We build and service mobile machines for contractors who drive tunnels in hard-rock mines. We need a rubber-tyred underground rig with two booms and two rock drills for drilling the face before blasting.

1. Volume: 60 rigs a year, built in our own works. Factory cost aim: €450,000 each.
2. From one set-up it must drill parallel holes over a face 7 m wide and 5 m high, corners included.
3. Holes at least 3.6 m deep without adding a rod. We stock 4,305 mm rods with T38 and R35 ends, and 48 mm bits. Each drill needs at least 17 kW of percussion power.
4. With a shorter rod it must also drill bolt holes 2.5 m deep, square to wall or roof, in a drift 5.6 m wide and high.
5. Travelling size at most 2.6 m wide, 3.6 m high and 14.5 m long. It must turn within an outer radius of 10 m.
6. Mass at most 27 t. It travels on its own power at 10 km/h on the level and climbs a 1:7 ramp.
7. Drilling power comes from the mine: 400 V three-phase, 135 kW at most. Sockets may be 80 m behind the rig and water points 55 m.
8. Booms and jacks must also move where there is no mains.
9. One person drives and drills from a cabin protected against falling rock to ISO 3449. Stop buttons must be in reach of the driller and of people on either side of the rig. The rig must lock for transport and service.
10. It works in running water, grit and flying stone. No boom may drop if a hose bursts.
11. Rod guides wear fast. They must change at the face with hand tools and the rod in place.

**Design reasoning**

**What the face and the drift ask**

1. **Loads.** Drilling pushes each feed back with 25 kN. For the boom I take 2.5 t hung 3 m beyond its mouth. I estimate that the weight gives 136 kNm about the lift axis at the worst pose, still to be tested.

2. **Steering at the middle.** The nose lies 6.47 m ahead of the front axle. With a centre hinge turning 40°, that axle runs at (1.90·cos 40° + 1.63)/sin 40° = 4.80 m, and the nose corner at 8.6 m. A rigid frame with wheels steered 40° puts the nose at 11.2 m and misses the 10 m limit. The hinge bearings stand 660 mm apart. About 160 kNm of bending in travel gives 240 kN on each.

**Reaching the corners**

3. **Telescopic booms.** The roots are 1.5 m apart and 2.11 m high. At 40° swing and 40° lift, the rod reaches 3.85 m from the centre line and 5.52 m up. A fixed 3.06 m boom reaches only 3.26 m out. A fixed 4.26 m boom reaches, but its wrist lies 1.88 m further back at the corner than straight ahead, and the feed's own 1.35 m extension can't make that up. A telescope takes up 1.2 m of it, and the extension the rest.

4. **Boom section.** A 200 mm square tube, 20 mm thick, slides in a 250 mm tube on acetal pads. At full reach the pad rings are 742 mm apart. The mouth's pad bears most: 74 kNm / 0.742 m + 25 kN = 125 kN, or about 10 N/mm² on 140 × 100 mm less its screw holes. Bending in the inner tube is 74 kNm / 725 cm³ = 102 N/mm², in S355. Thrust on a hole at floor level adds 25 kN × 1.5 m = 38 kNm, which raises these to 14 and 154 N/mm².

5. **Wrist.** Tilt and feed swing keep the feed parallel. A rollover and a 90° cradle pivot turn it to walls and roof. The rollover is a bought helical actuator with its own bearings.

**A feed that drills 4 m and still fits across the drift**

6. **Two beams.** A one-piece feed is about 6.1 m long and can't stand across a 5.6 m drift. The upper beam therefore slides 1,050 mm along the lower one, which shortens the feed to about 5.04 m. Face drilling uses 3,000 + 1,050 mm of travel. The bit starts 35 mm behind the bumper, so the hole is 4.0 m deep.

7. **Feed drive.** A direct cylinder with 3 m stroke is over 6 m long when open, and the upper beam is 4.7 m. A 1.5 m cylinder with two ropes doubles its travel.

8. **Beams.** They are extruded 6063-T6, which keeps weight off the wrist. Stainless strips protect the V rails. They need an elastic glue: over 4.7 m and 40 K the two metals differ by about 1.3 mm.

9. **Rod guides.** Each is a pair of 450 HB steel halves in an open fork. With two bolts out, both halves come away round the rod.

**Force available at each axis, at 210 bar**

| Axis | Needed | Available |
|---|---|---|
| Swing | 25 kN of thrust × 2.75 m at the face's edge = 69 kNm | 80 kNm |
| Lift, level | 136 kNm, estimate | 323 kN × 0.583 m = 188 kNm |
| Lift, drilling at the floor at full reach | 136 kNm + 25 kN × 2.1 m = 189 kNm | 323 kN × 0.600 m = 194 kNm |
| Lift at +55° | to be tested | 323 kN × 0.317 m = 102 kNm |
| Telescope | 25 kN of thrust + 20 kN of weight at +55° | 133 kN push |
| Tilt | 31 kNm of weight, estimate; 55 kNm with thrust, the rod rolled under and the feed run right out | 30 to 50 kNm of pull over its travel; 49 kNm near level |
| Feed swing | 25 kN of thrust × 0.95 m, rod rolled to the side = 24 kNm | 28 kNm |
| Rollover | 25 kNm, estimate | 26.8 kNm |
| Cradle pivot, feed in line | 8 kN × 2 m = 16 kNm, plus 25 kN × 0.69 m = 17 kNm of thrust | 192 kN × 0.186 m = 36 kNm |
| Feed extension | 25 kN | 65 kN |
| Beam transfer | 25 kN | 44 kN |
| Drill feed | 25 kN | 70 kN / 2 = 35 kN |
| Front jack, both booms to one side | to be tested | 165 kN |
| Wheels, 1:7 ramp at 27 t | 45 kN | 40 kNm / 0.625 m = 64 kN at stall |
| Cable reel | 1.6 kN × 0.54 m = 0.86 kNm | 1.3 kNm peak, 0.6 rated |
| Steering | to be tested | 80 kNm at full lock |

10. **Bearings.** The swing bearings are 650 mm apart. Weight gives 144 kNm there, and thrust at the floor 25 kN × 2.1 m = 53 kNm. 197 kNm / 0.65 m = 303 kN, or 42 N/mm² on two bronze bushes 45 mm long. Lift and swing cylinders have 80 mm spherical eyes.

11. **Rock drill.** The piston's steps leave 456 mm² for the blow: 9.6 kN × 30 mm = 287 J, and at 67 blows a second that is 19 kW. A 350 Nm motor through 25:45 teeth gives 630 Nm at the rod.

**Power, water and the driller**

12. **Two sources.** A 110 kW diesel drives the wheels. Two 55 kW motors drive the drilling pumps. With booster and compressor the shafts take 121.5 kW, or about 129 kW from the mains at 94 % efficiency, and the battery charger adds about 3 kW. The diesel's 70 l/min pump also feeds the boom banks through check valves, so booms and jacks move without mains.

13. **Reels.** Beside the tail are 90 m of 3 × 120 mm² cable and 65 m of 38 mm water hose.

14. **Hoses.** They run outside the booms in loops, where they can be changed. Each drill's six hoses pass round a drum that travels at half the drill's speed. The boom cylinders and the rollover carry load-holding valves.

15. **Cabin and stops.** A 6 mm S355 ceiling stands on six 80 mm posts. Stop buttons are on three consoles and in both reel guards. A bar with two pins locks the hinge.

**Making 60 a year**

- Frames and boom ends: S355 plate, 10 to 50 mm, cut and welded. Pairs of cheeks are bored in line after welding. Castings would need patterns for about a hundred different plates, which 60 rigs a year and the cost aim don't carry.
- Guards, tanks, cabin skin: S235 sheet, 4 to 10 mm, cut and bent.
- Boom tubes, cradle boxes and cabin posts: stock sections, sawn, and drilled where needed.
- Pins: 42CrMo4, turned, in 80 and 50 mm for all the boom joints. Bushes: turned bronze.
- Drill: turned cylinders, case-hardened piston and gears, a milled gear housing.
- Bought: diesel, gearbox, axles, cylinders, pumps, valves, reel swivels, switchgear, glass. Tilt and cradle pivot share one cylinder, also for cost; they can go on sharing only if the pivot takes the larger bore named below too.

**Assembly and service**

1. Weld, bore and paint the frames.
2. Fit rear axle, jacks, fuel tank, batteries and reels.
3. Fit gearbox, diesel, power packs, hoods, oil tank and wired cabinet.
4. Join the front frame with its axle. Fit steering, front jacks and valve banks.
5. Set on the cabin.
6. Build each boom outward from its root, then feed and drill. Tension the ropes with shims.
7. Fit wheels, hoses and cables. Fill, and test the stops.

Long bosses take grease from the side. Short ones lie inside plates, so their grease comes through the pin.

**Check against the brief**

Five changes named below are still missing from the model: the front stops, wider hose bends, a larger tilt cylinder, a thrust limit for bolting and a safer pull rope. All hold up its release.

- Face 7 × 5 m: met in reach, 7.7 × 5.5 m at the corners. The hose drum's guard stands 243 mm outside the rod line, and it moves toward the face with the drill, so contour holes need look-out, at an angle to be tested. Parallel holes are therefore missed in the outermost row: may that row lean out?
- Hole depth: met, 4.0 m. Percussion: 19 kW by calculation, to be tested.
- Bolt holes: met by geometry, 2.9 m deep with a rod of about 3.25 m. In the roof, tilt and lift can't hold the full 25 kN of thrust, nor can swing at a wall: 25 kN × 5.24 m = 131 kNm against 127 at most. The thrust that they do hold must be worked out and the feed's pressure limited to it; drilling with less is to be tested.
- Width: met, 2.32 m over the jack feet and about 2.4 m over the wrist hoses.
- Height: met, 3.23 m at the cabin and 3.30 m over the hose drums with the booms level.
- Length: met, 13.2 m over the cable looped at the tail. Turning: met, 8.6 m.
- Mass: 23 t specified; the pieces may come to 24 t. Met, to be weighed.
- Speed: met by calculation, 51 wheel turns a minute at 625 mm radius give 12 km/h, with 10 asked. Ramp: met by calculation, 64 kN against 45 kN.
- Mains 135 kW: 129 + 3 = 132 kW. That leaves 2 % on estimated losses, so it isn't shown until measured at full drilling load. Reach: met, 90 m of cable for 80 m and 65 m of hose for 55 m.
- Movement without mains: met, by the diesel's pump. Guide change: met, two bolts. Lock: fitted, but full steering force puts 104 kNm / 0.46 m = 226 kN on its bar, whose buckling must be worked out.
- Stops: met in the cabin and on each side at the tail; missed for anyone who stands beside the booms. Each side needs one more stop button by the front jack, and each feed a pull-cord switch along its length. A feed at the roof lifts its cord out of reach, so people must stay behind the front jacks while the booms work.
- Hose burst: load-holding valves fitted, to be tested.
- ISO 3449: to be tested. Water, grit and flying stone: to be tested.
- Cost: not costed. Welded plate and shared pins and cylinders serve it. Parts prices and shop hours must still show €450,000 and 60 rigs a year.

Weak spots, open until the change or proof named is in:

- The rollover has only 7 % in hand, the cradle pivot 9 %, and the lift 3 % when drilling at the floor at full reach. All rest on estimated weights: these must be worked out from the parts, and the next size fitted where they come out higher.
- With the rod rolled under and the feed run right out, weight and thrust exceed the tilt cylinder's pull by 6 kNm. The nose must then bear on the rock, which is to be tested. Before release the cylinder needs a 140 mm bore, which gives 66 kNm near level.
- With the feed folded back under the boom, the tilt cylinder holds it but can't raise it until pivot or extension has moved. Whether the larger bore can is to be worked out.
- The pull rope breaks at 98 kN, 2.8 times the 35 kN that it carries at full pressure. If it parts with the feed upright, the drill falls along the beam. At rest it holds only drill, carriage and rod, about 0.3 t or 3 kN, but in drilling upward it bears the thrust too. The 2.8 then counts, where suspended loads usually get five, so nobody may stand under an upright feed unless its drill is run right back and can't fall. It needs a rope that breaks at 175 kN, or a catch on the carriage.
- Raised jack feet clear the floor by only 207 mm; the foot of a 1:7 ramp takes 0.95 m / 7 = 136 mm of it. Whether the 71 mm left is enough is to be tested on such a ramp.
- Some telescope pads need fitting by hand, and some hoses bend tightly. At 210 bar a hose bent below its maker's least radius can burst early, so each such bend needs a longer loop or an elbow.
- The boom's weld toes want strain gauges on the first rig.

design.py (build123d, millimetres) builds the pieces and their assembly, and ends with product, the parts list, where each made piece names the folder of its shop programs. Part 1 of 8:

FILE: design.py
"""Two-boom underground face drilling rig. x to the right, y forward, z up; origin on the floor under the centre hinge."""

from collections import defaultdict, namedtuple
from contextlib import contextmanager
from math import acos, atan2, copysign, cos, hypot, pi, radians, sin, sqrt, tan

from build123d import *


RIGHT, FORE, UP = Vector(1, 0, 0), Vector(0, 1, 0), Vector(0, 0, 1)
LEFT, AFT, DOWN = -RIGHT, -FORE, -UP
SIDES = {"left": -1, "right": 1}

Pose = namedtuple("Pose", "swing lift telescope tilt feed_swing rollover pivot extension")
POSES = {"left": Pose(9, -12.5, 1180, 14.5, 1.5, -94, -4, 1260), "right": Pose(-29, 50, 120, -44.5, 37, -3, -4, 1230)}
LOWEST = Pose(-40, -30, 0, -55, -40, -179, -90, 0)
HIGHEST = Pose(40, 55, 1200, 30, 40, 179, 2, 1350)

# Plate thicknesses
SHEET, GUARD, WEB, DECK, LUG, PLATE, CHEEK, SLAB = 4, 6, 10, 20, 25, 30, 40, 50
BEND_RADIUS = {SHEET: 6, GUARD: 10, WEB: 16}
WELD_GAP, ROOT_GAP = 0.1, 1.5
CLAMP_D = 7  # holes by which wide plates are screwed down to be bored

# ISO metric threads: pitch, clearance hole, width across flats, head height, nut height
Thread = namedtuple("Thread", "pitch clear flats head nut")
M = {3: Thread(0.5, 3.4, 5.5, 2, 2.4), 8: Thread(1.25, 9, 13, 5.3, 6.8), 10: Thread(1.5, 11, 16, 6.4, 8.4),
     12: Thread(1.75, 13.5, 18, 7.5, 10.8), 16: Thread(2, 17.5, 24, 10, 14.8), 20: Thread(2.5, 22, 30, 12.5, 18),
     24: Thread(3, 25, 36, 15, 21.5)}
WELD_NUTS = {8: (22.5, 10), 10: (26.5, 13)}  # DIN 977: flange, height

# Pivots: a boss with two flanged bushes between two cheeks. Each pair of cheeks or lugs is bored in line after welding
PIVOT_D, PIN_PLAY, END_PLAY, LEAD_IN = 80, 0.08, 0.5, 1
BUSH_D, BUSH_L, BUSH_TIGHT, BUSH_FLANGE_D, BUSH_FLANGE = 95, 45, 0.08, 125, 5
BUSH_CLOSES = 0.1  # a bush is bored this much over its size, which it loses when it is pressed in
BOSS_D, LONG_BOSS, SHORT_BOSS = 160, 280, 100
BOSS_HOLE = BOSS_D + 2 * WELD_GAP
WIDE = LONG_BOSS / 2 + BUSH_FLANGE + END_PLAY  # half the gap between cheeks
NARROW = SHORT_BOSS / 2 + BUSH_FLANGE + END_PLAY
LINK_HALF = WIDE + CHEEK
EYE_D, EYE_R, EYE_W, LUG_R, LUG_REACH = 50, 55, 61, 50, 110
Eye = namedtuple("Eye", "d r width housing ring lug pin")  # a spherical plain bearing ISO 12240-1 between two spacers, its lugs and its pin
LIGHT_EYE = Eye(EYE_D, EYE_R, EYE_W, 50, 64, LUG, "Cylinder pin")  # GE 50, 156 kN dynamic
HEAVY_EYE = Eye(PIVOT_D, 90, 71, 60, 98, PLATE, "Heavy pin")  # GE 80, 400 kN dynamic, for lift and swing
CROSS_TUBE, HEAVY_LUG_R = LIGHT_EYE._replace(ring=80, pin="Telescope pin"), 80  # the telescope's eyes reach from wall to wall
CLEVIS, HEAVY_CLEVIS = (eye.width / 2 + END_PLAY for eye in (LIGHT_EYE, HEAVY_EYE))
LOCK_PIN_D, LOCK_HOLE, LOCK_GAP = 40, 40.5, PLATE + END_PLAY  # the articulation lock
Pin = namedtuple("Pin", "d grip head_d head_t cap bolt")
PINS = {"Long pin": Pin(PIVOT_D, 2 * LINK_HALF, 98, 12, "Large pin cap", (20, 40)),
        "Short pin": Pin(PIVOT_D, 2 * (NARROW + CHEEK), 98, 12, "Large pin cap", (20, 40)),
        "Heavy pin": Pin(PIVOT_D, 2 * (HEAVY_CLEVIS + HEAVY_EYE.lug), 98, 12, "Large pin cap", (20, 40)),
        "Cylinder pin": Pin(EYE_D, 2 * (CLEVIS + LUG), 63, 8, "Small pin cap", (12, 30)),
        "Lock pin": Pin(LOCK_PIN_D, LOCK_GAP + 2 * DECK, 53, 8, "Small pin cap", (12, 30)),
        "Telescope pin": Pin(EYE_D, LONG_BOSS, 63, 8, "Small pin cap", (12, 30))}

# Boom
ROOT_X, ROOT_Y, ROOT_Z = 750, 2600, 2110
ROOT_BACK = 260  # swing axis to the face of the boom support
SWING_BEARINGS = (30, -620)  # heights from the lift axis
SWING_WEB_Y, SWING_WEB_Z = 110, (-760, 170)
SWING_LEVER, SWING_LEVER_Z, SWING_ANCHOR = 300, -295, (265, -936)
LIFT_Y, LIFT_BASE_Z, LIFT_EYE = 260, -600, (1500, -260)
BOOM_L = 3060  # lift axis to tilt axis, closed
OUTER, INNER, TUBE_WALL, TUBE_R = 250, 200, 12, 24
INNER_WALL, INNER_R = 20, 30  # EN 10210; the wall bears the pads' load
OUTER_Y, INNER_Y = (110, 2270), (-2850, -110)  # from the lift axis, and from the tilt axis
COLLAR_RIM, PAD_GREASE_Y = 35, 860
HEAD_L = 770
TELESCOPE_PINS = (165, -700)
WEAR_PAD, WEAR_PAD_T, WEAR_SCREWS = (140, 100), 12.7, [(-40, 0), (40, 0)]
PAD_FRAME, PAD_FRAME_BOLTS = (196, 136), [(x, y) for x in (-84, 84) for y in (-16, 16)]
TOP_DOUBLER_Y, FLAT_BAR = (600, 1750), 15
TILT_ANCHOR_Y, TILT_EYE = -710, (20, 260)
WRIST_WEB_Y, WRIST_Y, WRIST_EAR_Z = 112, 260, 90
WRIST_EAR_HALF, WRIST_RIB_H, WRIST_RIB_LAP = 150, 70, 50
FEED_SWING_ANCHOR_Y, FEED_SWING_EYE = -570, (320, 50)
FORK_Y, ROLLOVER_Y = 200, 240
ROLLOVER_FLANGE, ROLLOVER_L, ROLLOVER_D, ROLLOVER_FLATS = 160, 505, 285, 460
SHAFT_BOLT_R, HOUSING_BOLT_R = 125, 190
PIVOT_Y, PIVOT_Z = 970, 265
BRACKET_FRONT_Y, PIVOT_EYE, PIVOT_ANCHOR_Y = 795, (860, 55), 805  # the cylinder's stroke ends are the pivot's stops

# Feed: y from the back of the upper beam with the feed open, z from the cradle's deck
CRADLE_Y, CRADLE_BOX, CRADLE_WALL, CRADLE_R, CRADLE_TOP = (-810, 885), (140, 100), 8, 16, 215
CRADLE_HOLDERS, CRADLE_DECK_L, SADDLE_Z = (-660, 720), 296, -2 * DECK - CRADLE_BOX[1]
NOSE_AHEAD = 1070  # cradle pivot to nose plate, extension closed
UPPER_L, LOWER_Y, TRANSFER, FEED_TRAVEL = 4700, (2540, 5780), 1050, 3000
RAIL_TIP, RAIL_HALF, CHANNEL_HALF, CHANNEL_WALL = 112, 32, 61, 12
WEAR_STRIP = (40, 1)  # leg and wall of the stainless angle on each rail
LOWER_V, MIDDLE_V, UPPER_V, ROD_Z = 40, 155, 298, 470
HOLDER_L, HOLDER_HALF, HOLDER_BOLT_X, HOLDER_BOLT_Y, SLIDE_HALF = 280, 40, 135, 122, 152
PAD_L, PAD_PLAY = 232, 0.4
LOWER_HOLDERS, CARRIAGE_HOLDERS, TROLLEY_HOLDERS, DRUM_HOLDERS = (2700, 4540), (505, 1120), (2925,), (210,)
LOWER_TOP, SLIDE_Z = MIDDLE_V - HOLDER_HALF, UPPER_V + HOLDER_HALF
LOWER_END_BOLTS = [(-76, LOWER_V), (76, LOWER_V), (-62, 96), (62, 96)]
NOSE_BOLTS, NOSE_STUD_L = [(side * x, z) for side in (-1, 1) for x, z in ((62, 24), (66, 58), (62, 96))], 70
UPPER_END_BOLTS = [(x, z) for x in (-82, 82) for z in (MIDDLE_V, UPPER_V)]
GUIDE_SEAT_D, GUIDE_SEAT_DEPTH = 40, 5  # DIN 974-2, for a socket: the front rod guide's bolts are sunk, to stay clear of the nose plate
EXTENSION_Z, TRANSFER_Z, FEED_RAM_Z = -DECK - CRADLE_BOX[1] / 2, 48, 236
TRANSFER_LUG_Y, TRANSFER_FOOT, TRANSFER_FOOT_Z = 1430, (170, 260), MIDDLE_V - RAIL_HALF - DECK
TRANSFER_GUSSET_X, TRANSFER_LUG_BOLTS = 37, [(x, -50 - 60 * k) for x in (-66, 66) for k in range(4)]
TRANSFER_FLANGE_BOLTS = [(x, y) for x in (-31, 31) for y in (-24, 24)]
CARRIAGE_Y, TROLLEY_Y, DRUM_SLIDE_Y = (360, 1280), (2780, 3195), (-130, 360)
MIDDLE_GUIDE_Y, HOSE_DRUM_AT, HOSE_DRUM_R, HOSE_DRUM_H = 3175, (85, 75), 150, 330
DRILL_HOSE_D, DRILL_HOSES_Z = 28, range(450, 651, 40)  # SAE 100R17, bore 19: 210 bar, least bend radius 150
HOSE_POST_X, HOSE_POST_Y, HOSE_POST_BOLTS = 250, 2060, [(-40, 227), (40, 227)]
POST_PORTS = [(HOSE_POST_X + 50 * (k % 2), z) for k, z in enumerate(DRILL_HOSES_Z)]  # staggered for a spanner
POST_WAY_D, POST_WAYS = 30, [(x, 270) for x, _ in POST_PORTS[:2]]  # for the feed and transfer cylinders' hoses
DRAG_BOLT_Y, DRAG_Z = 850, 280
FEED_GLAND_Y, POST_BOLTS_Y, FEED_BARREL_END = 900, (3065, 3115), 3140
# The pull rope carries the thrust, over a sheave of twenty rope diameters that leans out of the channel
Sheave = namedtuple("Sheave", "rope r centre lean bearing")  # bearing: bore, outside, width of the inner ring
SHEAVES = {"Return": Sheave(8, 51, (0, 950, 295), 0, (25, 47, 30)), "Pull": Sheave(10, 102, (2, 2920, 310), 60, (40, 68, 38))}
SHEAVE_RIM_W, SHEAVE_LIP, SHEAVE_HUB_R, GROOVE_RATIO, GROOVE_FLARE = 18, 4, 44, 0.53, 15
ROPE_BLOCK_L, BEAM_ANCHOR_Y, ANCHOR_BOLTS = 150, 2700, [(-75 - 45 * k, 228) for k in range(4)]
ROPE_X, CARRIAGE_ANCHORS_Y, ROPE_WAYS = SHEAVES["Return"].r, {"Return": 1125, "Pull": 1270}, {"Return": AFT, "Pull": FORE}
ROPE_POST, ROPE_TAKE_UP, SOCKET_L, TROLLEY_SLOT = 30, 10, 85, (-30, 50, 3035)
GUIDE_D, NOSE_HALF, MANIFOLD_Y = 60, 170, 425
BUMPER_BOLTS = [(-100, 0), (100, 0)]  # the bumper stands on the extension rod's line, so that pinning the feed doesn't bend it
CENTRALISER, CENTRALISER_BORE, CENTRALISER_BOLT_X = (110, 40), 44, 40  # one half
MANIFOLD_BOLTS = [(0, -30), (0, 30)]
ROD_D, ROD_L, ROD_THREAD, BIT_THREAD, COUPLING_L, BIT_SOCKET = 39, 4305, 38, 35, 170, 60

# Rock drill: z forward from the back of the rear cover
DRILL_Y, DRILL_D, VALVE_CYLINDER_L, PISTON_CYLINDER_L, HOUSING_L, FLUSH_L = 515, 180, 190, 250, 110, 150
JOINT_Z = SLAB + VALVE_CYLINDER_L
HOUSING_Z = JOINT_Z + PISTON_CYLINDER_L
COVER_Z = HOUSING_Z + HOUSING_L
DRILL_FOOT, HOUSING_X, HOUSING_TOP, HOUSING_R, GEAR_ROOM = ROD_Z - SLIDE_Z - DECK, (-108, 210), 106, 22, 3
MODULE, CHUCK_TEETH, PINION_TEETH, GEAR_W, BACKLASH = 4, 45, 25, 40, 0.15
GEAR_CENTRES = MODULE * (CHUCK_TEETH + PINION_TEETH) / 2
GEAR_POCKET = GEAR_W + 2 * BUSH_FLANGE + END_PLAY
GEAR_Z, CHUCK_JOURNAL, CHUCK_BUSH_L, CHUCK_SPIGOT_L, CHUCK_FLATS = COVER_Z - (GEAR_POCKET + GEAR_W) / 2, 50, 20, 10, 40
SHANK_Z, SHANK_END, SHANK_COLLAR, SEAL_H, SEAL_W, LIP_SQUEEZE = 520, 1045, (55, 14), 4, 6, 0.7
TIE_R, FLUSH_BOLT_R, COVER_BOLTS = 70, 65, [(x, y) for x in (-86, 150) for y in (-84, 84)]
DRILL_BOLTS = [(x, z) for x in (-22, 22) for z in (SLAB / 2, HOUSING_Z + 30)]
MOTOR_SPIGOT, MOTOR_BOLTS, MOTOR_SHOULDER, MOTOR_SHAFT_L = 82.6, [(0, -53.2), (0, 53.2)], 15, 55  # SAE A, two bolts
MOTOR_SHAFT_D, KEY_W, KEY_TOP = 25, 8, 15.8  # DIN 6885 key 8 x 7
SPIGOT_DEPTH, PINION_JOURNALS = 9, (45, 25)
DOWEL, DOWEL_TIGHT, COVER_DOWELS = (10, 40), 0.015, [(85, -85), (190, 60)]  # ISO 8734, m6

# The feed's thrust and the rock's recoil go from the shank through the chuck and a roller thrust bearing into the stabiliser.
# Percussion pressure on its step, 1909 mm2, holds it forward with 40 kN; a harder blow pushes its oil into the accumulator.
THRUST_BEARING = (60, 85, 17)  # 81112
STABILISER_STEPS, STABILISER_Z, STABILISER_FLANGE, RECOIL = (63, 80), (225.5, 241, 270), (104, 7), 3  # z: tail, step, face
PILOT_D, PILOT_L, PILOT_PLAY = 106, 10, 0.1
# Oil mist goes from the gear pocket along the grooves of the chuck's rear bush, inward between the thrust rollers, forward along a groove in
# each of the chuck's flats, and under the shank's collar through slots in the chuck's face to the flushing head's outlet
MIST_W, MIST_DEPTH, MIST_SLOT_DEPTH, MIST_ANGLES = 6, 2, 3, (30, 90, 150)

# Percussion, z from the joint of the two cylinders. The piston's front step, 373 mm2, is always under pressure and
# returns it. After 8 mm its front land opens the pilot groove to pressure; the sleeve goes back, and lets pressure onto the rear
# step, 829 mm2. 5 mm before the blow the waist opens the pilot groove to the tank, and the bias step sends the sleeve forward.
# At 210 bar: 9.6 kN over 30 mm, 287 J at 11 m/s, 67 Hz, 19 kW.
# With no rock before the bit the shank slides forward, and the piston's collar runs into a pocket whose oil stops it.
REAR_STEM_D, FRONT_STEM_D, LAND_D, WAIST_D, OIL_FIT = 38, 45, 50, 42, 0.06
PISTON_TAIL, REAR_LAND, FRONT_LAND, BLOW, OVERRUN = -190, (51, 70), (101, 114), 30, 5
CUSHION_COLLAR, CUSHION_POCKET, CUSHION_GAP = (146, 154), (156, 170), 0.2
SLEEVE_BORE, SLEEVE_D, BIAS_D, COLLAR_D, VALVE_STROKE = 54, 62, 64, 66, 8
SLEEVE_Z, BIAS_STEP, COLLAR_Z = (-95.5, 29.5), -56, (-32, -17)
REGISTER_D, REGISTER_L, GALLERY_R, GALLERY_D = 100, 4, 68, 17
GALLERY_RING, JOINT_RING, RING_ROOM = (18, 2.5), (90, 5), 0.8  # ISO 3601 O-rings, squeezed by a fifth
PRESSURE, TANK, PILOT = FORE, LEFT, AFT  # the sides on which the galleries lie
Port = namedtuple("Port", "thread pitch depth face groove")
BIG, SMALL = Port(18, 1.5, 14, 28, 17), Port(10, 1, 11, 0, 10)  # ISO 9974 port, DIN 906 plug
GREASE, SPOT_DEPTH = Port(16, 1.5, 12, 0, 0), 2
POST_PORT, POST_ADAPTER_L = Port(27, 2, 16, 40, 0), 32
VALVE_PORTS = [(-144, TANK, SMALL, 48), (-90.5, TANK, BIG, 74), (-64, PRESSURE, SMALL, 74), (-40, TANK, SMALL, 74), (-15, PILOT, SMALL, 74)]
PISTON_PORTS = [(16.5, PRESSURE, BIG, 74), (71, TANK, SMALL, 60), (101, PILOT, SMALL, 60), (122.5, PRESSURE, BIG, 60), (140, TANK, BIG, 0),
                (200, TANK, SMALL, 55), (STABILISER_Z[1], PRESSURE, SMALL, 82)]  # z, gallery, size, diameter of the groove that it feeds

# Hydraulic cylinders for 210 bar; closed is between pins or shoulders
Ram = namedtuple("Ram", "bore rod outside closed stroke neck eye", defaults=[None])
GLAND, PISTON, STUD_D, STUD_L, VALVE_BLOCK = 45, 50, 24, 50, (30, 115)
RAMS = {"Steering": Ram(110, 56, 130, 660, 402, 65, LIGHT_EYE),
        "Swing": Ram(160, 70, 185, 740, 392, 130, HEAVY_EYE),
        "Lift": Ram(140, 70, 165, 1230, 775, 120, HEAVY_EYE),
        "Tilt": Ram(125, 63, 140, 596, 345, 65, LIGHT_EYE),
        "Feed swing": Ram(100, 50, 115, 660, 422, 65, LIGHT_EYE),
        "Telescope": Ram(90, 56, 105, BOOM_L + TELESCOPE_PINS[1] - TELESCOPE_PINS[0], HIGHEST.telescope, 65, CROSS_TUBE),
        "Extension": Ram(63, 40, 75, NOSE_AHEAD - CRADLE_Y[0], HIGHEST.extension, 20),
        "Transfer": Ram(63, 36, 75, LOWER_Y[0] - TRANSFER_LUG_Y - TRANSFER, TRANSFER, LOWER_Y[0] - TRANSFER_LUG_Y - TRANSFER),
        "Feed": Ram(65, 45, 80, FEED_GLAND_Y, FEED_TRAVEL / 2, FEED_GLAND_Y),
        "Jack": Ram(100, 63, 130, 20, 500, 20)}
VALVE_GUARD_Y, BOOM_EYE_AT, HOSE_EYE_REACH = 440, (1680, -50), 75
HEAD_EYE_AT, BRACKET_EYE_Y, BRACKET_HALF = (-65, -700), 640, 135
JUNCTION, HEAD_JUNCTION_AT, CRADLE_JUNCTION_Y = (70, 110, 90), (60, -420), -590
# Long adapters bring the ports of the two buried cylinders out through their tubes, so that the hoses' nuts stand in the open
TELESCOPE_PORTS, EXTENSION_PORTS = [(x, 100, 0) for x in (-45, 45)], [(55, 0, z) for z in (50, 120)]
ADAPTER_HOLE, LONG_ADAPTER_L = 40, 60

# Frames
FRONT_AXLE_Y, REAR_AXLE_Y, TYRE_R, WHEEL_X = 1900, -1630, 625, 965
STEERING, ROCKING = 40, 8
RAIL_X, BELLY, RAIL_TOP, TAIL_RAIL_TOP = 450, 420, 1250, 1850
RAIL_OUT, DECK_TOP = RAIL_X + PLATE, RAIL_TOP + DECK
SIDE_X, BAY_X = 1110, 622
REAR_FACE_Y, FRONT_FACE_Y, SPLICE_Y = -900, 380, -2600
HINGES_Z, STEER_X, STEER_Z, STEER_EYE_Y = (440, 1100), 300, 860, 90
# ISO 10570: the lock bar is stowed across the rear bulkhead, and swings about its right pin into the front frame's lugs
LOCK_X, LOCK_FRONT_X, LOCK_Z, LOCK_REACH = 564, 430, 745, 80
RIB_DEPTH, FRONT_RIBS_Z, TOW_Z = 200, (440, 985), 840
AXLE_NOTCH, HANGER_Y, HANGER_BOLTS = 190, 280, [(x, z) for x in (-70, 70) for z in (195, 275)]
AXLE_PAD_Z, AXLE_PAD_T, AXLE_SEAT_BOLTS = 115, 35, [(x, y) for x in (-50, 50) for y in (-140, 140)]
AXLE_R, FLYWHEEL_Y, DROP_Y, DROP_W, DROP_GEARS = 100, -3080, -2650, 50, (140, 215, 65)  # pitch radii from the output up
PINION_END, SPLINE, SPLINE_L, SHAFT_HOLE, AXLE_RATIO = 340, 36, 70, 130, 20
CROSS_Y, SLIP, STAND_TOP, MIDSHIP_BOLTS = 220, (-35, 5), 720, [(-90, 0), (90, 0)]  # a cross to each side of the centre hinge
WHEEL_BOLT_R, WHEEL_PILOT, WHEEL_SEAT, WHEEL_DISC = 167.5, 281, 40, 14  # ISO 4107, ten studs on 335
WHEEL_STUD_D, WHEEL_PITCH, WHEEL_STUD_L, WHEEL_HOLE = 22, 1.5, 45, 26  # ISO 4107: M22x1.5 in holes of 26
WHEEL_NUT = (32, 27, 46, 7)  # DIN 74361 H: width across flats, height, and the washer's diameter and thickness
JACK_X, JACKS_Y, JACK_MOUTH, JACK_PAD, FOOT_H = 1040, {"front": 2695, "rear": -2465}, 300, 100, 50
JACK_BOLTS, JACK_THREAD_L = [(x, z) for x in (-30, 30) for z in (700, 880)], 34  # the threads end in the pad, outside the tube
BALL_D, BALL_NECK, BALL_Z, BALL_PLAY, KEEPER_BOLT_R = 60, (40, 35), 38, 0.1, 42  # the foot's swivel
OUTRIGGER_Y, JACK_WALL_Y = JACKS_Y["front"] + JACK_PAD, JACKS_Y["rear"] - JACK_PAD
FRONT_BEAM, FRONT_BEAM_Z, HEADLAMP_X = 250, 1075, 130

# Under the rear covers
GEARBOX_Y, GEARBOX_BOLTS = -2330, [(x, z) for x in (-150, 150) for z in (530, 1100)]
BED_Y, BED_TOP, CRANK_Z = (-4440, -3150), 920, 1260
BELL_D, BELL_PILOT, BELL_SPIGOT_L, BELL_BOLT_R, BELL_FLANGE = 490, 409.58, 6, 214.31, 14  # SAE J617 No. 3, twelve M10
DAMPER_D, DAMPER_BOLT_R, DAMPER_HUB = 352.42, 166.69, 70  # SAE J620 No. 11 1/2, eight M10
FLYWHEEL_FACE, FLYWHEEL_ROOM = 39.6, 390
ENGINE_Y, ENGINE_FEET, RADIATOR_Y, RADIATOR_FEET = -3570, (640, 560), -4240, (680, 200)
CATALYSER_AT, EXHAUST_TUBE, EXHAUST_BOLT_R = (-170, -180, 995), (76.1, 3.2), 72
EXHAUST_RUNS, EXHAUST_TURN, EXHAUST_R = (265, 285, 1095), 45, 115  # aft, slanting and down, to the corners
PACK_X, PACK_Y, PACK_FEET, PACK_FOOT_T, PACK_HEIGHT, PACK_FLANGE = 305, -2030, (406, 349), 23, 250, 343  # IEC 250M
PUMP_FLANGE_D, PUMP_BOLT_R, PUMP_SPIGOT = 550, 250, (450, 5)  # IEC 60072 FF500
CARRIER_PUMP_Y, CARRIER_PUMP_L, CARRIER_PUMP_PILOT, CARRIER_PUMP_BOLTS = -2610, 170, 101.6, [(-73, 0), (73, 0)]  # SAE B, two bolts
PACK_SHAFT, PACK_KEY = (65, 140), (18, 36.5)  # IEC 250M, DIN 6885 key 18 x 11
MOTOR_ROTOR, PUMP_ROTOR = [(70, 0, 120), (210, 120, 380)], [(40, 180, 80), (130, 260, 140)]  # diameter, start, length
OIL_TANK, OIL_TANK_AT, OIL_TANK_FEET = (430, 800, 800), (865, -2190), (300, 850)
FUEL_TANK, FUEL_TANK_AT, FUEL_TANK_FEET = (480, 470, 600), (775, -2845), (530, 340)
FILLER_AT, FILTER_AT, FILTER_BOWL, FILTER_BOLT_R, PICK_UP_AT = (0, 150), (0, -180), 110, 82.5, (-155, 185)
OIL_SWITCH_AT, OIL_SWITCH_L = (-130, -40), 400
TANK_SOCKET, SUCTION_SOCKET = (47.8, 2.309, 56, 22), (75.2, 2.309, 87, 27)  # EN 10241 G1 1/2 and G2 1/2: thread, pitch, outside, length
SUCTION_Y, SUCTION_Z, CARRIER_SUCTION_Y, DRAIN_Z = (-30, 340), 240, -350, 30
JACK_HOSE_HOLE, ISOLATOR_AT, ISOLATOR_FEET = (-2440, 1400), (-2830, 1040), [(-105, 0), (105, 0)]
COMPRESSOR_AT, COMPRESSOR_FEET, BATTERIES_AT, BATTERY_FEET = (865, -1510), (380, 300), [(775, -2730), (775, -2980)], [(-270, 0), (270, 0)]

# Rear body
REAR_ARCH = [(-770, 450), (-770, 1294), (-1080, 1294), (-1290, 1474), (-1940, 1474), (-2324, 1020), (-2324, 600)]
BOOSTER_AT, BOOSTER_FEET = (962, -925), (200, 200)
SHELF_Y, SHELF_TOP, BAY_TOP = (-2640, -1290), 1590, 1680
HOOD_Y, HOOD_TOP, HOOD_KNEE_Y, LIFTING_EYE_Y = -2660, 2345, -3240, -3160
HOOD_BOLTS, PUMP_HOOD_BOLTS = [(y, TAIL_RAIL_TOP - 40) for y in (-2760, -3300, -4300)], [(y, 1645) for y in (-1100, -1800, -2480)]
PUMP_HOOD = [(HOOD_Y + 4, HOOD_TOP), (-1330, HOOD_TOP), (-1000, 1900), (-1000, SHELF_TOP + 10)]
PUMP_HOOD_WINDOW = (-2290, -1460, 1695, 1900)  # for the cables on the left and the suction hoses on the right
HOOD_BAR_W, HOOD_BAR_Y, HOOD_BAR_Z, HOOD_BAR_BOLTS = 60, -2615, 1840, [(-350, 0), (350, 0)]
GUARD_TOP, GUARD_BOTTOM, GUARD_END_Y, RAMP_Y, RAMP = 1255, 360, -4420, -3140, 15
BUMPER_Y, BUMPER_TOP, BUMPER_START, BUMPER_CORNER = -4580, 950, -4030, 100
TAIL_Y, TAIL_Z, TAIL_H, TAIL_LEAN, TAIL_HALF, TAIL_CORNER = -4550, 958, 1075, 4.5, 1000, 85
ROLLER_X, ROLLER_GAP, ROLLER_Y, ROLLER_Z, ROLLER_L, ROLLER_WINDOW = 810, 140, 19, 340, 470, 170
TAIL_LAMPS, LAMP_STUD_L = [(-85, 62), (85, 62)], 15
GRILLE_HALF, GRILLE_Z, GRILLE_BOLTS = 370, (60, 1020), [(x, z) for x in (-400, 400) for z in (150, 950)]
STOP_LAMP_Z, STRAINER_AT, PLUG_AT = 215, (-740, 90), (-505, 70)
GUARD_RIB, GUARD_RIB_Y, GUARD_RIBS_Z = (30, WEB), (GUARD_END_Y + 20, -2620), (1065, 1230)
GUARD_BUTTON_AT, BUTTON_NICHE = (-2680, 940), (130, 180, 30)
NICHE_X, REEL_SWITCH_AT = SIDE_X - GUARD - BUTTON_NICHE[2], (595, 430)
GUARD_BOLTS = [(JACK_WALL_Y - PLATE / 2, 480), (JACK_WALL_Y - PLATE / 2, 1150), (BUMPER_START - 25, 690), (BUMPER_START - 25, 890)]

# Reels: z outward from the tail rail
REEL_Y, REEL_Z, RING_R, RING_TUBE, SPOKES, SPOKE = -3570, {-1: 1575, 1: 1665}, 742, (33.7, 3.2), 12, (45, 25, 3, 5)
DRUM_R, DRUM_Z, HOSE_NOTCH = 360, (100, 540), (420, 490, 11)
UNION_Z, HOSE_END_D, WATER_D, SUPPLY_D = 390, 67, 50, 44  # the supply cable is 3 x 120 + 3 x 25 mm2 from plug to breaker
HUB_D, HUB_Z, SPINDLE_D, SPINDLE_BORE, SHOULDER_D, UNION_BOLT_R = 160, (25, 300), 100, 63, 90, 100
CORE_THREAD, CORE_NUT, CORE_BORES = (60, 2, 25), (80, 14), {"water": 38, "cable": 48}  # diameter, pitch, length
BEARING = (80, 125, 22)  # 6016
CHAIN_PITCH, SPROCKETS, CHAIN_CENTRES, CHAIN_Z = 19.05, (57, 15), 457, 40  # ISO 606 12B, 86 links

# Cabinet: x along its doors, y into it
CABINET_AT, CABINET_HALF, CABINET_D, CABINET_H, BACKPLATE_Y = (-1074, -1960), 620, 434, 960, 400
CABLE_SLOT, ENTRY_T, ENTRY_BOLTS = (-200, 200, 105, 185), 18, [(-215, 0), (215, 0)]
POWER_D, HARNESS_D, LEAD_D, WIRE_D = 26, 16, 8, 4
FEEDER_D, RAIL_FEED_D = 32, 18  # 4 x 35 and 4 x 6 mm2
POWER_ENTRIES = [(-170, SUPPLY_D), (-110, POWER_D), (-40, POWER_D)]
RAIL_ENTRIES = [(20 * k, HARNESS_D if k in (0, 1, 2, 3, 9) else LEAD_D) for k in range(10)] + [(-75, HARNESS_D), (-18, LEAD_D)]
CABINET_RIM, MULLION_HALF, SEAL, EARTH_STUD_AT = 18, 28, (12, 4.5), (560, 70)  # the foam is squeezed by a third
DOOR_GAP, HINGE_FIN, SOCKET_FIN, PANEL_HOLE, LATCH_X, LATCH_Z = 3, 11, 17, 22.5, 50, 400
VENTS, VENT_BOLTS, VENT_SEAT, METER_AT = [(-435, 180), (-435, 330)], [(-109, 0), (109, 0)], 7, (165, 195)
GAUGES, BUTTONS, SWITCH_AT, PILOT_LAMPS = [(420, 350), (510, 350)], [(420, 190), (510, 190)], (-200, 180), [(350, 345), (350, 410)]
DOOR_SWITCHES = [(-55, 560), (55, 560)]
Unit = namedtuple("Unit", "w h d spots")
SWITCHGEAR = {"Main breaker": Unit(210, 280, 150, [(-470, 770)]), "Feeder fuses": Unit(130, 280, 150, [(-238, 770)]),
              "Motor starter": Unit(200, 300, 160, [(212, 770), (474, 770)]),
              "Control transformer": Unit(240, 220, 200, [(-450, 350)]), "Battery charger": Unit(160, 280, 150, [(-31, 770)]),
              "Terminal rail": Unit(480, 60, 50, [(320, 290)]), "Earth bar": Unit(160, 40, 30, [(-160, 450)])}
BOARD, BOARD_AT, BOARD_HOLES, SPACER_H = (100, 70, 1.6), (340, 470), (90, 60), 10
CANOPY = [(-36, 965), (-36, 1030), (485, 1030), (600, 850)]

# Front body
TOWER_X, TOWER_TOP = 700, 2255
TOWER_Y = (ROOT_Y + SWING_ANCHOR[1] - LUG_REACH, ROOT_Y - ROOT_BACK - CHEEK)
TOWER_LID_BOLTS = (1750, 2180)
SUPPORT_RIBS_Z = sorted(ROOT_Z + z + side * (NARROW + CHEEK / 2) for z in SWING_BEARINGS for side in (-1, 1))  # one behind each lug
VALVE_AT, VALVE_FEET, CARRIER_VALVE_Y = (1900, 1900), (240, 520), -1195
VALVE_COVER = [(TOWER_X, 1645), (TOWER_X, 1700), (940, 1700), (1000, 1760), (1000, 2100), (TOWER_X, 2100), (TOWER_X, 2155)]
VALVE_COVER_Z, VALVE_COVER_H, VALVE_COVER_BOLTS = 1880, 820, [(y, z) for y in (1667, 2133) for z in (-300, 300)]
COVER_EYE_X = 900
FRONT_ARCH = [(1210, 860), (1610, 1294), (2220, 1294), (2410, 1115)]
SKIRT_X, SKIRT_Y, SKIRT_Z, STEPS_Z, STEP_Y = 985, (420, 1190), (400, 885), (445, 695), 810
LUBRICATOR_AT, LUBRICATOR_FEET = (850, 210), [(0, -140), (0, 140)]

# Cabin; its plan is that of the inside of the skin
CABIN_PLAN = [(635, -370), (865, -140), (1000, 290), (1000, 1100)]
CABIN_X, CABIN_FRONT, CABIN_BACK = *CABIN_PLAN[-1], CABIN_PLAN[0][1]
FLOOR_Z, WELL_Z, CEILING_Z, EAVES_Z, CROWN_Z, CROWN_X = 1314, 900, 3120, 3150, 3230, 560
WELL_X, WELL_Y = 520, (360, 1000)
CABIN_POSTS, CABIN_MOUNTS = [(590, -325), (948, 310), (955, 1055)], [(x, y) for x in (-400, 400) for y in (470, 1030)]
DOOR_Y, DOOR_Z, DOOR_HINGES_Z, DOOR_LATCH = (335, 1015), (900, 3110), (1350, 2750), (395, 1740)
DOOR_PULL_AT, FRONT_WIPER_AT, BEARER_MOUNT = (620, 1400), (430, 3095), (RAIL_X + PLATE / 2, -230)
DOOR_WINDOW = [(400, 1880, 30), (915, 1750, 30), (915, 2940, 30), (400, 2940, 30)]
WINDSCREEN, REAR_WINDOW, SIDE_WINDOW, PANE_LAP, GLASS = (-860, 860, 1650, 3050), (-540, 540, 2250, 3020), (400, 960, 1800, 2940), 20, 6
LOUVRE_BOLTS, BEACON_AT = [(u, z) for u in (45, 405) for z in (2200, 2565)], (220, 2900)
ROOF_LAMPS, WIPER_AT = [(-335, 3095), (335, 3095)], (-60, 3095)  # under the ceiling, where nuts and plugs are reached from the seat
WIPER_BOLTS, WIPER_HUB, WIPER_PLUG = [(-45, 0), (45, 0)], (20, 42), (-150, -15, -36)
WIPER_SWEEP, WIPER_THREAD = 70, (WIPER_HUB[1] - 2, 14)
WIPER_SPINDLE = [(26, -40, -30), (12, -30, WIPER_THREAD[0]), (22, WIPER_HUB[0] - SHEET, WIPER_HUB[0]), (10, WIPER_THREAD[0], sum(WIPER_THREAD))]
HANDRAIL_TUBE, HANDRAIL_L, HANDRAIL_H, HANDRAIL_R = (25, 2.5), 660, 105, 55
CONSOLES = {"Seat": [(0, 60)], "Driving console": [(0, 800)], "Brake pedal": [(-200, 760)], "Accelerator": [(200, 760)],
            "Drilling console": [(-400, 780), (400, 780)]}
CONSOLE_FEET = {"Seat": (300, 300), "Driving console": (200, 180), "Brake pedal": (116, 140), "Accelerator": (116, 140),
                "Drilling console": (180, 180)}
FLOOR_CABLE_HOLE, STEERING_HOLE, BRAKE_HOLE = (0, 330), (0, 990), (-200, 915)
CHARGING_VALVE_Z, CHARGING_VALVE_FEET, ACCUMULATOR_PORTS = 1600, (360, 60), [(-85, 0, 80), (85, 0, 80)]
GROMMETS = {"Hose": (100, WEB), "Lamp": (18, SHEET)}  # hole and sheet
POST, TRIM_W = (80, 80, 5, 10), 35
LAMP_GUARD_AT, LAMP_GUARD_H, GUARD_LAMPS, LAMP_LEAD_AT = (1119, 2900), 400, [(-85, 70), (-85, 130)], (895, 2900)
CABIN_DOOR_OPENS, CABINET_DOORS_OPEN = 110, {"front": 131, "rear": 183}


# ---------------------------------------------------------------- features

def polar(r, degrees, centre=(0, 0)):
    return centre[0] + r * cos(radians(degrees)), centre[1] + r * sin(radians(degrees))


def circle_of(r, count, start=0):
    return [polar(r, start + 360 * k / count) for k in range(count)]


def grid(dx, dy, centre=(0, 0)):
    return [(centre[0] + i * dx / 2, centre[1] + j * dy / 2) for i in (-1, 1) for j in (-1, 1)]


def shifted(spots, by):
    return [(u + by[0], v + by[1]) for u, v in spots]


def both_sides(*half):
    """The corners of the right half, then those of the left."""
    return [*half, *((-u, *rest) for u, *rest in reversed(half))]


def add_face(edges, mode):
    face = Face(Wire(edges))
    add(face if face.normal_at().Z > 0 else -face, mode=mode)


def outline(*corners, mode=Mode.ADD):
    """A closed outline in the open sketch; a third number rounds that corner."""
    points, runs = [Vector(c[0], c[1]) for c in corners], []
    for k, (corner, p) in enumerate(zip(corners, points)):
        if len(corner) == 2:
            runs.append([p])
            continue
        a, b = (points[k - 1] - p).normalized(), (points[(k + 1) % len(points)] - p).normalized()
        half, r = acos(a.dot(b)) / 2, corner[2]
        runs.append([p + a * (r / tan(half)), p + (a + b).normalized() * (r / sin(half) - r), p + b * (r / tan(half))])
    edges = []
    for k, run in enumerate(runs):
        edges.append(Edge.make_line(runs[k - 1][-1], run[0]))
        if len(run) == 3:
            edges.append(Edge.make_three_point_arc(*run))
    add_face(edges, mode)


def lug_outline(centre, r, *corners):
    """An outline that runs anticlockwise through the corners and closes over a round end."""
    def touch(p, turn):
        du, dv = p[0] - centre[0], p[1] - centre[1]
        return (atan2(dv, du) + turn * acos(r / hypot(du, dv))) * 180 / pi

    start = touch(corners[-1], 1)
    span = (touch(corners[0], -1) - start) % 360
    arc = [polar(r, start + span * k / 2, centre) for k in range(3)]
    path = [arc[2], *corners, arc[0]]
    add_face([*(Edge.make_line(p, q) for p, q in zip(path, path[1:])), Edge.make_three_point_arc(*arc)], Mode.ADD)


def panel(u0, u1, v0, v1, r=0, mode=Mode.ADD):
    outline(*((u, v, r) if r else (u, v) for u, v in ((u0, v0), (u1, v0), (u1, v1), (u0, v1))), mode=mode)


def window(u0, u1, v0, v1, r):
    panel(u0, u1, v0, v1, r, Mode.SUBTRACT)


def holes(d, spots=((0, 0),)):
    with Locations(*spots):
        Circle(d / 2, mode=Mode.SUBTRACT)


def clamped_bore(d, toward, centre=(0, 0)):
    """A machined bore, and two clamp holes beside it at the angle toward which the plate has room."""
    holes(d, [centre])
    holes(CLAMP_D, [polar(d / 2 + 36, toward + turn, centre) for turn in (-40, 40)])


def folded(t, *path):
    """The section of a bent sheet; its thickness lies to the left of the path."""
    points = [Vector(*p) for p in path]
    ways = [(q - p).normalized() for p, q in zip(points, points[1:])]
    near, far = [], []
    for p, a, b in zip(points, [ways[0], *ways], [*ways, ways[-1]]):
        q = p + UP.cross(a + b) * (t / (1 + a.dot(b)))
        turn, r = a.cross(b).Z, BEND_RADIUS[t]
        near.append((p.X, p.Y) if a is b else (p.X, p.Y, r + t * (turn > 0)))
        far.append((q.X, q.Y) if a is b else (q.X, q.Y, r + t * (turn < 0)))
    outline(*near, *reversed(far))


def half_section(*corners):
    """The (radius, z) section of a round piece, to revolve about Z."""
    with BuildSketch(Plane.XZ) as section:
        outline(*corners)
    return section.sketch


def block(x0, x1, y0, y1, z0, z1, r=0, mode=Mode.ADD):
    """A box between two corners, its edges rounded by r."""
    box = Solid.make_box(x1 - x0, y1 - y0, z1 - z0, Plane((x0, y0, z0)))
    add(box.fillet(r, box.edges()) if r else box, mode=mode)


def round_bar(d, start, way, length, mode=Mode.ADD):
    add(Solid.make_cylinder(d / 2, length, Plane(start, z_dir=way)), mode=mode)


def drilled(d, starts, way, depth):
    for start in starts:
        round_bar(d, start, way, depth, Mode.SUBTRACT)


def tapped(d, starts, way, depth):
    """Blind threads; the tap drill runs three pitches deeper and leaves its point."""
    core, deep = d - M[d].pitch, depth + 3 * M[d].pitch
    drilled(d, starts, way, depth)
    for start in starts:
        pointed(core, start, way, deep)


def pointed(d, start, way, depth):
    """A blind hole with the drill's point."""
    drilled(d, [start], way, depth)
    add(Solid.make_cone(d / 2, 0, 0.3 * d, Plane(Vector(start) + way * depth, z_dir=way)), mode=Mode.SUBTRACT)


def port_seat(port, at, out):
    return Vector(at) - out * (SPOT_DEPTH if port.face else 0)


def ported(ports):
    """Each is a size, a point on the skin, the way out of it, and how deep the tap drill goes."""
    for port, at, out, depth in ports:
        if port.face:
            drilled(port.face, [at], -out, SPOT_DEPTH)
        drilled(port.thread, [port_seat(port, at, out)], -out, port.depth)
        pointed(port.thread - port.pitch, at, -out, depth)


def level(spots, z):
    return [(x, y, z) for x, y in spots]


def station(spots, y):
    return [(x, y, z) for x, z in spots]


def box_section(w, h, wall, r):
    RectangleRounded(w, h, r)
    RectangleRounded(w - 2 * wall, h - 2 * wall, r - wall, mode=Mode.SUBTRACT)


def gear_outline(teeth):
    """Involute spur teeth, 20 degrees, with a tooth on +X."""
    pitch = MODULE * teeth / 2
    base, root, tip = pitch * cos(radians(20)), pitch - 1.25 * MODULE, pitch + MODULE

    def involute(r):
        angle = acos(min(base / r, 1))
        return tan(angle) - angle

    def flank(r, k, side, flare=0):
        half = (pi * MODULE / 2 - BACKLASH) / (2 * pitch) + involute(pitch) - involute(r) + flare / r
        return Vector(polar(r, 360 * k / teeth + side * half * 180 / pi))

    low, flare, edges = max(base, root + 0.4 * MODULE), 9 * MODULE / teeth, []
    radii = [low + (tip - low) * (k / 5) ** 1.5 for k in range(6)]
    for k in range(teeth):
        for side in (-1, 1):
            edges.append(Edge.make_spline([flank(r, k, side) for r in radii]))
            edges.append(Edge.make_tangent_arc(edges[-1] @ 0, -(edges[-1] % 0), flank(root, k, side, flare)))
        edges.append(Edge.make_three_point_arc(flank(tip, k, -1), polar(tip, 360 * k / teeth), flank(tip, k, 1)))
        edges.append(Edge.make_three_point_arc(flank(root, k, 1, flare), polar(root, 360 * (k + 0.5) / teeth), flank(root, k + 1, -1, flare)))
    add_face(edges, Mode.ADD)


def holder_bolts(stations):
    return [spot for y in stations for spot in grid(2 * HOLDER_BOLT_X, 2 * HOLDER_BOLT_Y, (0, y))]


# ---------------------------------------------------------------- standard parts

def make_bolt(d, length):
    """ISO 4017."""
    with BuildPart() as part:
        with BuildSketch():
            RegularPolygon(M[d].flats / 2, 6, major_radius=False)
        extrude(amount=M[d].head)
        round_bar(d, (0, 0, 0), DOWN, length)
    return part.part


def make_cap_screw(d, length):
    """ISO 4762."""
    head_d, key = {3: (5.5, 2.5), 8: (13, 6), 12: (18, 10)}[d]
    with BuildPart() as part:
        round_bar(head_d, (0, 0, 0), UP, d)
        round_bar(d, (0, 0, 0), DOWN, length)
        with BuildSketch(Plane.XY.offset(d)):
            RegularPolygon(key / 2, 6, major_radius=False)
        extrude(amount=-d / 2, mode=Mode.SUBTRACT)
    return part.part


def make_nut(d):
    """ISO 4032."""
    with BuildPart() as part:
        with BuildSketch():
            RegularPolygon(M[d].flats / 2, 6, major_radius=False)
            holes(d)
        extrude(amount=M[d].nut)
    return part.part


def female(d, starts, way, depth, pitch=None):
    """Threads of a bought unit."""
    return [{"male": False, "d": d, "pitch": pitch or M[d].pitch, "from": list(p), "to": list(Vector(p) + way * depth)} for p in starts]


def male(d, starts, way, length, pitch=None):
    return [{**thread, "male": True} for thread in female(d, starts, way, length, pitch)]


ORIGIN = [(0, 0, 0)]


def weld_nut(d):
    flange, height = WELD_NUTS[d]
    with BuildPart() as part:
        with BuildSketch():
            RegularPolygon(M[d].flats / 2, 6, major_radius=False)
        extrude(amount=height)
        round_bar(flange, (0, 0, 0), UP, d / 4)
        drilled(d, ORIGIN, UP, height)
    return part.part


def make_weld_nut_m8():
    return weld_nut(8)


def make_weld_nut_m10():
    return weld_nut(10)


def make_pad_screw():
    with BuildPart() as part:
        revolve(half_section((0, 0), (11.2, 0), (5, -6.2), (5, -20), (0, -20)), Axis.Z)
    return part.part


# ---------------------------------------------------------------- pivots

PIN_MIDDLE = PINS["Short pin"].grip / 2  # the grease comes out in the chamber between the two bushes
PIN_GREASE = [(GREASE, Vector(0, 0, -PINS["Short pin"].head_t), DOWN, PINS["Short pin"].head_t + PIN_MIDDLE + 3.5)]
PIN_GREASE_OUTLET = 6, [(0, PIVOT_D / 2, PIN_MIDDLE)], AFT, PIVOT_D / 2
BOSS_GREASE = [(GREASE, Vector(BOSS_D / 2, 0, LONG_BOSS / 2), RIGHT, BOSS_D / 2)]


def pin_profile(name):
    pin = PINS[name]
    r, head, end = (pin.d - PIN_PLAY) / 2, pin.head_d / 2, pin.grip - END_PLAY
    return [(0, -pin.head_t), (head - LEAD_IN, -pin.head_t), (head, LEAD_IN - pin.head_t), (head, 0), (r, 0), (r, end - 3), (r - 1.5, end), (0, end)]


def pivot_pin(name):
    """A little shorter than its grip, so that head and cap clamp the cheeks."""
    pin = PINS[name]
    thread, length = pin.bolt
    with BuildPart() as part:
        revolve(half_section(*pin_profile(name)), Axis.Z)
        tapped(thread, [(0, 0, pin.grip - END_PLAY)], DOWN, length - 4)
        if name == "Short pin":  # its boss lies inside a plate, so the grease comes through the pin
            ported(PIN_GREASE)
            drilled(*PIN_GREASE_OUTLET)
    return part.part


def sleeve_profile(inside, outside, length):
    a, b, c = inside / 2, outside / 2, LEAD_IN
    return [(a, c), (a + c, 0), (b - c, 0), (b, c), (b, length - c), (b - c, length), (a + c, length), (a, length - c)]


def bush_profile(bore, outside, length, flange_d, flange):
    a, b, f, c = (bore + BUSH_CLOSES) / 2, outside / 2, flange_d / 2, LEAD_IN
    return [(a, c - flange), (a + c, -flange), (f, -flange), (f, 0), (b, 0), (b, length - 2 * c), (b - c, length), (a + c, length), (a, length - c)]


def inner_ring(bore, outside, width):
    with BuildPart() as part:
        revolve(half_section(*sleeve_profile(bore, 0.6 * bore + 0.4 * outside - 0.05, width)), Axis.Z)
        round_bar(0.3 * bore + 0.7 * outside, (0, 0, 5), UP, width - 10)
        drilled(bore, ORIGIN, UP, width)
    return part.part


def outer_ring(bore, outside, width, inset=0):
    """Each of its faces stands back from the inner ring's by inset."""
    with BuildPart() as part:
        revolve(half_section(*shifted(sleeve_profile(0.6 * bore + 0.4 * outside, outside, width - 2 * inset), (0, inset))), Axis.Z)
        drilled(0.3 * bore + 0.7 * outside + 0.05, [(0, 0, 4.97)], UP, width - 9.94)
    return part.part


BOSS_TUBE_BORE, BUSH_SEAT = 90, BUSH_L + 3

LONG_BOSS_PROFILE = [*sleeve_profile(BUSH_D, BOSS_D, LONG_BOSS), (BUSH_D / 2, LONG_BOSS - BUSH_SEAT), (BOSS_TUBE_BORE / 2, LONG_BOSS - BUSH_SEAT),
                     (BOSS_TUBE_BORE / 2, BUSH_SEAT), (BUSH_D / 2, BUSH_SEAT)]
SHORT_BOSS_PROFILE = sleeve_profile(BUSH_D, BOSS_D, SHORT_BOSS)
PIVOT_BUSH_PROFILE = bush_profile(PIVOT_D, BUSH_D + BUSH_TIGHT, BUSH_L, BUSH_FLANGE_D, BUSH_FLANGE)


def make_long_pin():
    return pivot_pin("Long pin")


def make_short_pin():
    return pivot_pin("Short pin")


def make_heavy_pin():
    return pivot_pin("Heavy pin")


def make_cylinder_pin():
    return pivot_pin("Cylinder pin")


def make_telescope_pin():
    return pivot_pin("Telescope pin")


def make_large_pin_cap():
    pin = PINS["Long pin"]
    with BuildPart() as part:
        with BuildSketch():
            Circle(pin.head_d / 2 + 5)
            holes(M[pin.bolt[0]].clear)
        extrude(amount=pin.head_t)
    return part.part


def make_small_pin_cap():
    pin = PINS["Cylinder pin"]
    with BuildPart() as part:
        with BuildSketch():
            Circle(pin.head_d / 2 + 2)
            holes(M[pin.bolt[0]].clear)
        extrude(amount=pin.head_t)
    return part.part


def make_long_boss():
    with BuildPart() as part:
        revolve(half_section(*LONG_BOSS_PROFILE), Axis.Z)
        ported(BOSS_GREASE)
    return part.part


def make_grease_nipple():
    with BuildPart() as part:
        with BuildSketch():
            RegularPolygon(11, 6, major_radius=False)
        extrude(amount=5)
        revolve(half_section((0, -8), (GREASE.thread / 2, -8), (GREASE.thread / 2, 2), (5, 2), (5, 10), (11, 10), (11, 13), (0, 13.5)), Axis.Z)
    return part.part


def make_short_boss():
    with BuildPart() as part:
        revolve(half_section(*SHORT_BOSS_PROFILE), Axis.Z)
    return part.part


def make_pivot_bush():
    with BuildPart() as part:
        revolve(half_section(*PIVOT_BUSH_PROFILE), Axis.Z)
    return part.part


def make_cylinder_lug():
    """Takes a cylinder that stands square to its plate."""
    half_base = 62
    with BuildPart() as part:
        with BuildSketch(Plane.YZ):
            lug_outline((0, LUG_REACH), LUG_R, (-half_base, 0), (half_base, 0))
            holes(EYE_D, [(0, LUG_REACH)])
        extrude(amount=LUG / 2, both=True)
    return part.part


def make_heavy_lug():
    """Takes the base of a lift or swing cylinder."""
    half_base = 90
    with BuildPart() as part:
        with BuildSketch(Plane.YZ):
            lug_outline((0, LUG_REACH), HEAVY_LUG_R, (-half_base, 0), (half_base, 0))
            holes(HEAVY_EYE.d, [(0, LUG_REACH)])
        extrude(amount=HEAVY_EYE.lug / 2, both=True)
    return part.part


def make_anchor_lug():
    """Takes a cylinder that lies along its plate; the toe runs under the barrel."""
    heel, toe = 60, 170
    with BuildPart() as part:
        with BuildSketch(Plane.YZ):
            lug_outline((0, LUG_REACH), LUG_R, (-heel, 0), (toe, 0), (toe, 12), (LUG_R + 4, 34))
            holes(EYE_D, [(0, LUG_REACH)])
        extrude(amount=LUG / 2, both=True)
    return part.part


def make_anchor_saddle():
    """Spreads the load of two anchor lugs."""
    with BuildPart() as part:
        with BuildSketch():
            panel(-CRADLE_BOX[0] / 2, CRADLE_BOX[0] / 2, -70, 190)
        extrude(amount=DECK)
    return part.part


# ---------------------------------------------------------------- hydraulic cylinders, along Z with their pins along X

def ram_eye(eye, width, toward):
    round_bar(2 * eye.r, (-eye.housing / 2, 0, 0), RIGHT, eye.housing)
    round_bar(eye.ring, (-width / 2, 0, 0), RIGHT, width)
    round_bar(8, (0, 0, 0), (FORE + toward).normalized(), eye.r + 10)  # grease nipple
    drilled(eye.d, [(-width / 2, 0, 0)], RIGHT, width)


def ram_bore(ram, mouth):
    drilled(ram.rod, [(0, 0, mouth)], DOWN, GLAND)
    drilled(ram.bore, [(0, 0, mouth - GLAND)], DOWN, ram.stroke + PISTON)


def ram_barrel(name, width=None, valve=True):
    """Origin at the base pin, or at the shoulder of the base stud."""
    ram = RAMS[name]
    r, base, mouth = ram.outside / 2, ram.eye.r + WEB if ram.eye else ram.neck, ram.closed - ram.neck
    stem = (ram.eye or LIGHT_EYE).housing / 2 - 1
    with BuildPart() as part:
        revolve(half_section((0, 0), (stem, 0), (stem, base), (r, base, 6), (r, mouth, 4), (0, mouth)), Axis.Z)
        if valve:
            block(r - 8, r + VALVE_BLOCK[0], -30, 30, ram.neck + VALVE_BLOCK[1] - 55, ram.neck + VALVE_BLOCK[1] + 55)  # load-holding valve
        if ram.eye:
            ram_eye(ram.eye, width or ram.eye.width, UP)
        else:
            round_bar(STUD_D, (0, 0, 0), DOWN, STUD_L)
        ram_bore(ram, mouth)
    return part.part


def ram_rod(name, width=None, stud=STUD_L):
    """Origin at the rod's pin, or at the shoulder of its stud."""
    ram = RAMS[name]
    length, thin = ram.neck + GLAND + ram.stroke, ram.neck - 5 if ram.eye else 0
    with BuildPart() as part:
        round_bar(ram.rod - 0.1, (0, 0, -thin), DOWN, length - thin)
        round_bar(ram.bore - 0.1, (0, 0, -length), DOWN, PISTON)
        if ram.eye:
            round_bar(ram.eye.housing - 2, (0, 0, 0), DOWN, thin)
            ram_eye(ram.eye, width or ram.eye.width, DOWN)
        elif stud:
            round_bar(STUD_D, (0, 0, 0), UP, stud)
    return part.part


def ram_name(name):
    ram = RAMS[name]
    eyes = " and cross tubes" if ram.eye is CROSS_TUBE else f" and greased spherical plain bearings GE {ram.eye.d}" if ram.eye else ""
    return f"hydraulic cylinder {ram.bore}/{ram.rod} x {ram.stroke:g}, 210 bar, with load-holding valve{eyes}"


def make_steering_barrel():
    return ram_barrel("Steering")


def make_steering_rod():
    return ram_rod("Steering")


def make_swing_barrel():
    return ram_barrel("Swing")


def make_swing_rod():
    return ram_rod("Swing")


def make_lift_barrel():
    return ram_barrel("Lift")


def make_lift_rod():
    return ram_rod("Lift")


def make_tilt_barrel():
    return ram_barrel("Tilt")


def make_tilt_rod():
    return ram_rod("Tilt")


def make_feed_swing_barrel():
    return ram_barrel("Feed swing")


def make_feed_swing_rod():
    return ram_rod("Feed swing")


def make_telescope_barrel():
    """Both ports lie in the valve on its base, and look down through the outer tube."""
    x, face, _ = TELESCOPE_PORTS[1]
    barrel = ram_barrel("Telescope", OUTER - 2 * TUBE_WALL - 1, valve=False)
    with BuildPart() as part:
        add(barrel)
        block(-x - 25, x + 25, EYE_D / 2 + 5, face, -25, 25)
        drilled(BIG.thread, TELESCOPE_PORTS, AFT, BIG.depth)
    return part.part


def make_telescope_rod():
    return ram_rod("Telescope", INNER - 2 * INNER_WALL - 1)


def make_extension_barrel():
    """Both ports lie in the valve on its base, and look out through the cradle's side."""
    (face, _, first), (_, _, last) = EXTENSION_PORTS
    barrel = ram_barrel("Extension", valve=False)
    with BuildPart() as part:
        add(barrel)
        block(0, face, -20, 20, first - 22, last + 22)
        drilled(BIG.thread, EXTENSION_PORTS, LEFT, BIG.depth)
    return part.part


def make_extension_rod():
    return ram_rod("Extension", stud=NOSE_STUD_L)


def make_transfer_rod():
    return ram_rod("Transfer")


def make_feed_rod():
    return ram_rod("Feed")


def make_transfer_barrel():
    """Hangs by its head flange."""
    ram = RAMS["Transfer"]
    with BuildPart() as part:
        round_bar(ram.outside, (0, 0, 0), DOWN, GLAND + ram.stroke + PISTON + 25)
        block(-43, 43, -40, 40, -35, 0)
        ram_bore(ram, 0)
        drilled(12, level(TRANSFER_FLANGE_BOLTS, 0), DOWN, 26)
    return part.part


def sheave_plane(end):
    """The plane of a rope, in the feed's frame."""
    sheave = SHEAVES[end]
    return Plane(Pos(sheave.centre) * Rot(Y=-sheave.lean))


def stub_plane(end):
    """The same, in the feed barrel's frame."""
    return Plane(FEED_BARREL.location.inverse() * sheave_plane(end).location)


def make_feed_barrel():
    """Travels, with two sheave stubs, the trolley's post and the drag bar's tab on its back (+Y). Origin at the gland."""
    ram, pull = RAMS["Feed"], stub_plane("Pull")
    end, gap = FEED_GLAND_Y - FEED_BARREL_END, SHEAVES["Pull"].r + 14
    with BuildPart() as part:
        round_bar(ram.outside, (0, 0, 0), DOWN, -pull.origin.Z - gap)
        with BuildSketch(pull.offset(-DECK)):  # the cheek that passes the pull sheave
            outline((-95, -gap - 120), (-30, -gap - 120), (32, -gap, 40), (32, gap, 40), (-30, gap + 90), (-95, gap + 90))
        extrude(amount=-LUG)
        round_bar(ram.outside, (0, 0, end), UP, pull.origin.Z - gap - end)
        block(-25, 25, 0, SLIDE_Z - FEED_RAM_Z, end, end + 100)
        block(-20, 20, DRAG_THREAD[1] - 20, DRAG_THREAD[1], -20, DRAG_THREAD[2] + 25)
        for (tip, way), sheave in zip(SHEAVE_STUBS, SHEAVES.values()):
            bore, _, width = sheave.bearing
            round_bar(bore + 12, tip + way * (width - END_PLAY), way, WEB)
            round_bar(bore - 0.02, tip, way, width)
            drilled(12, [tip], way, 26)
        ram_bore(ram, 0)
        drilled(12, [DRAG_THREAD], AFT, 20)
        drilled(16, BARREL_POST, AFT, 28)
    return part.part


FEED_BARREL = Plane((0, FEED_GLAND_Y, FEED_RAM_Z), x_dir=RIGHT, z_dir=AFT)
SHEAVE_STUBS = [(stub_plane(end).offset(sheave.bearing[2] / 2 - END_PLAY).origin, -stub_plane(end).z_dir) for end, sheave in SHEAVES.items()]
DRAG_THREAD = (0, DRAG_Z - FEED_RAM_Z, FEED_GLAND_Y - DRAG_BOLT_Y)
BARREL_POST = [(0, SLIDE_Z - FEED_RAM_Z, FEED_GLAND_Y - y) for y in POST_BOLTS_Y]
FEED_BARREL_THREADS = [*(thread for tip, way in [*SHEAVE_STUBS, (DRAG_THREAD, AFT)] for thread in female(12, [tip], way, 26)),
                       *female(16, BARREL_POST, AFT, 28)]


def make_orbital_motor():
    """Two-bolt flange on z = 0."""
    with BuildPart() as part:
        with BuildSketch():
            outline((46, -22), (46, 22), (13, 68, 10), (-13, 68, 10), (-46, 22), (-46, -22), (-13, -68, 10), (13, -68, 10))
            holes(M[12].clear, MOTOR_BOLTS)
        extrude(amount=-15)
        revolve(half_section((0, 8), (MOTOR_SPIGOT / 2 - 0.04, 8), (MOTOR_SPIGOT / 2 - 0.04, -5), (36, -5), (36, -80), (42, -80), (42, -145, 6),
                             (0, -145)), Axis.Z)
        drilled(32, [(0, 0, 8)], DOWN, 78)
        drilled(44, [(0, 0, -70)], DOWN, 30)
    return part.part
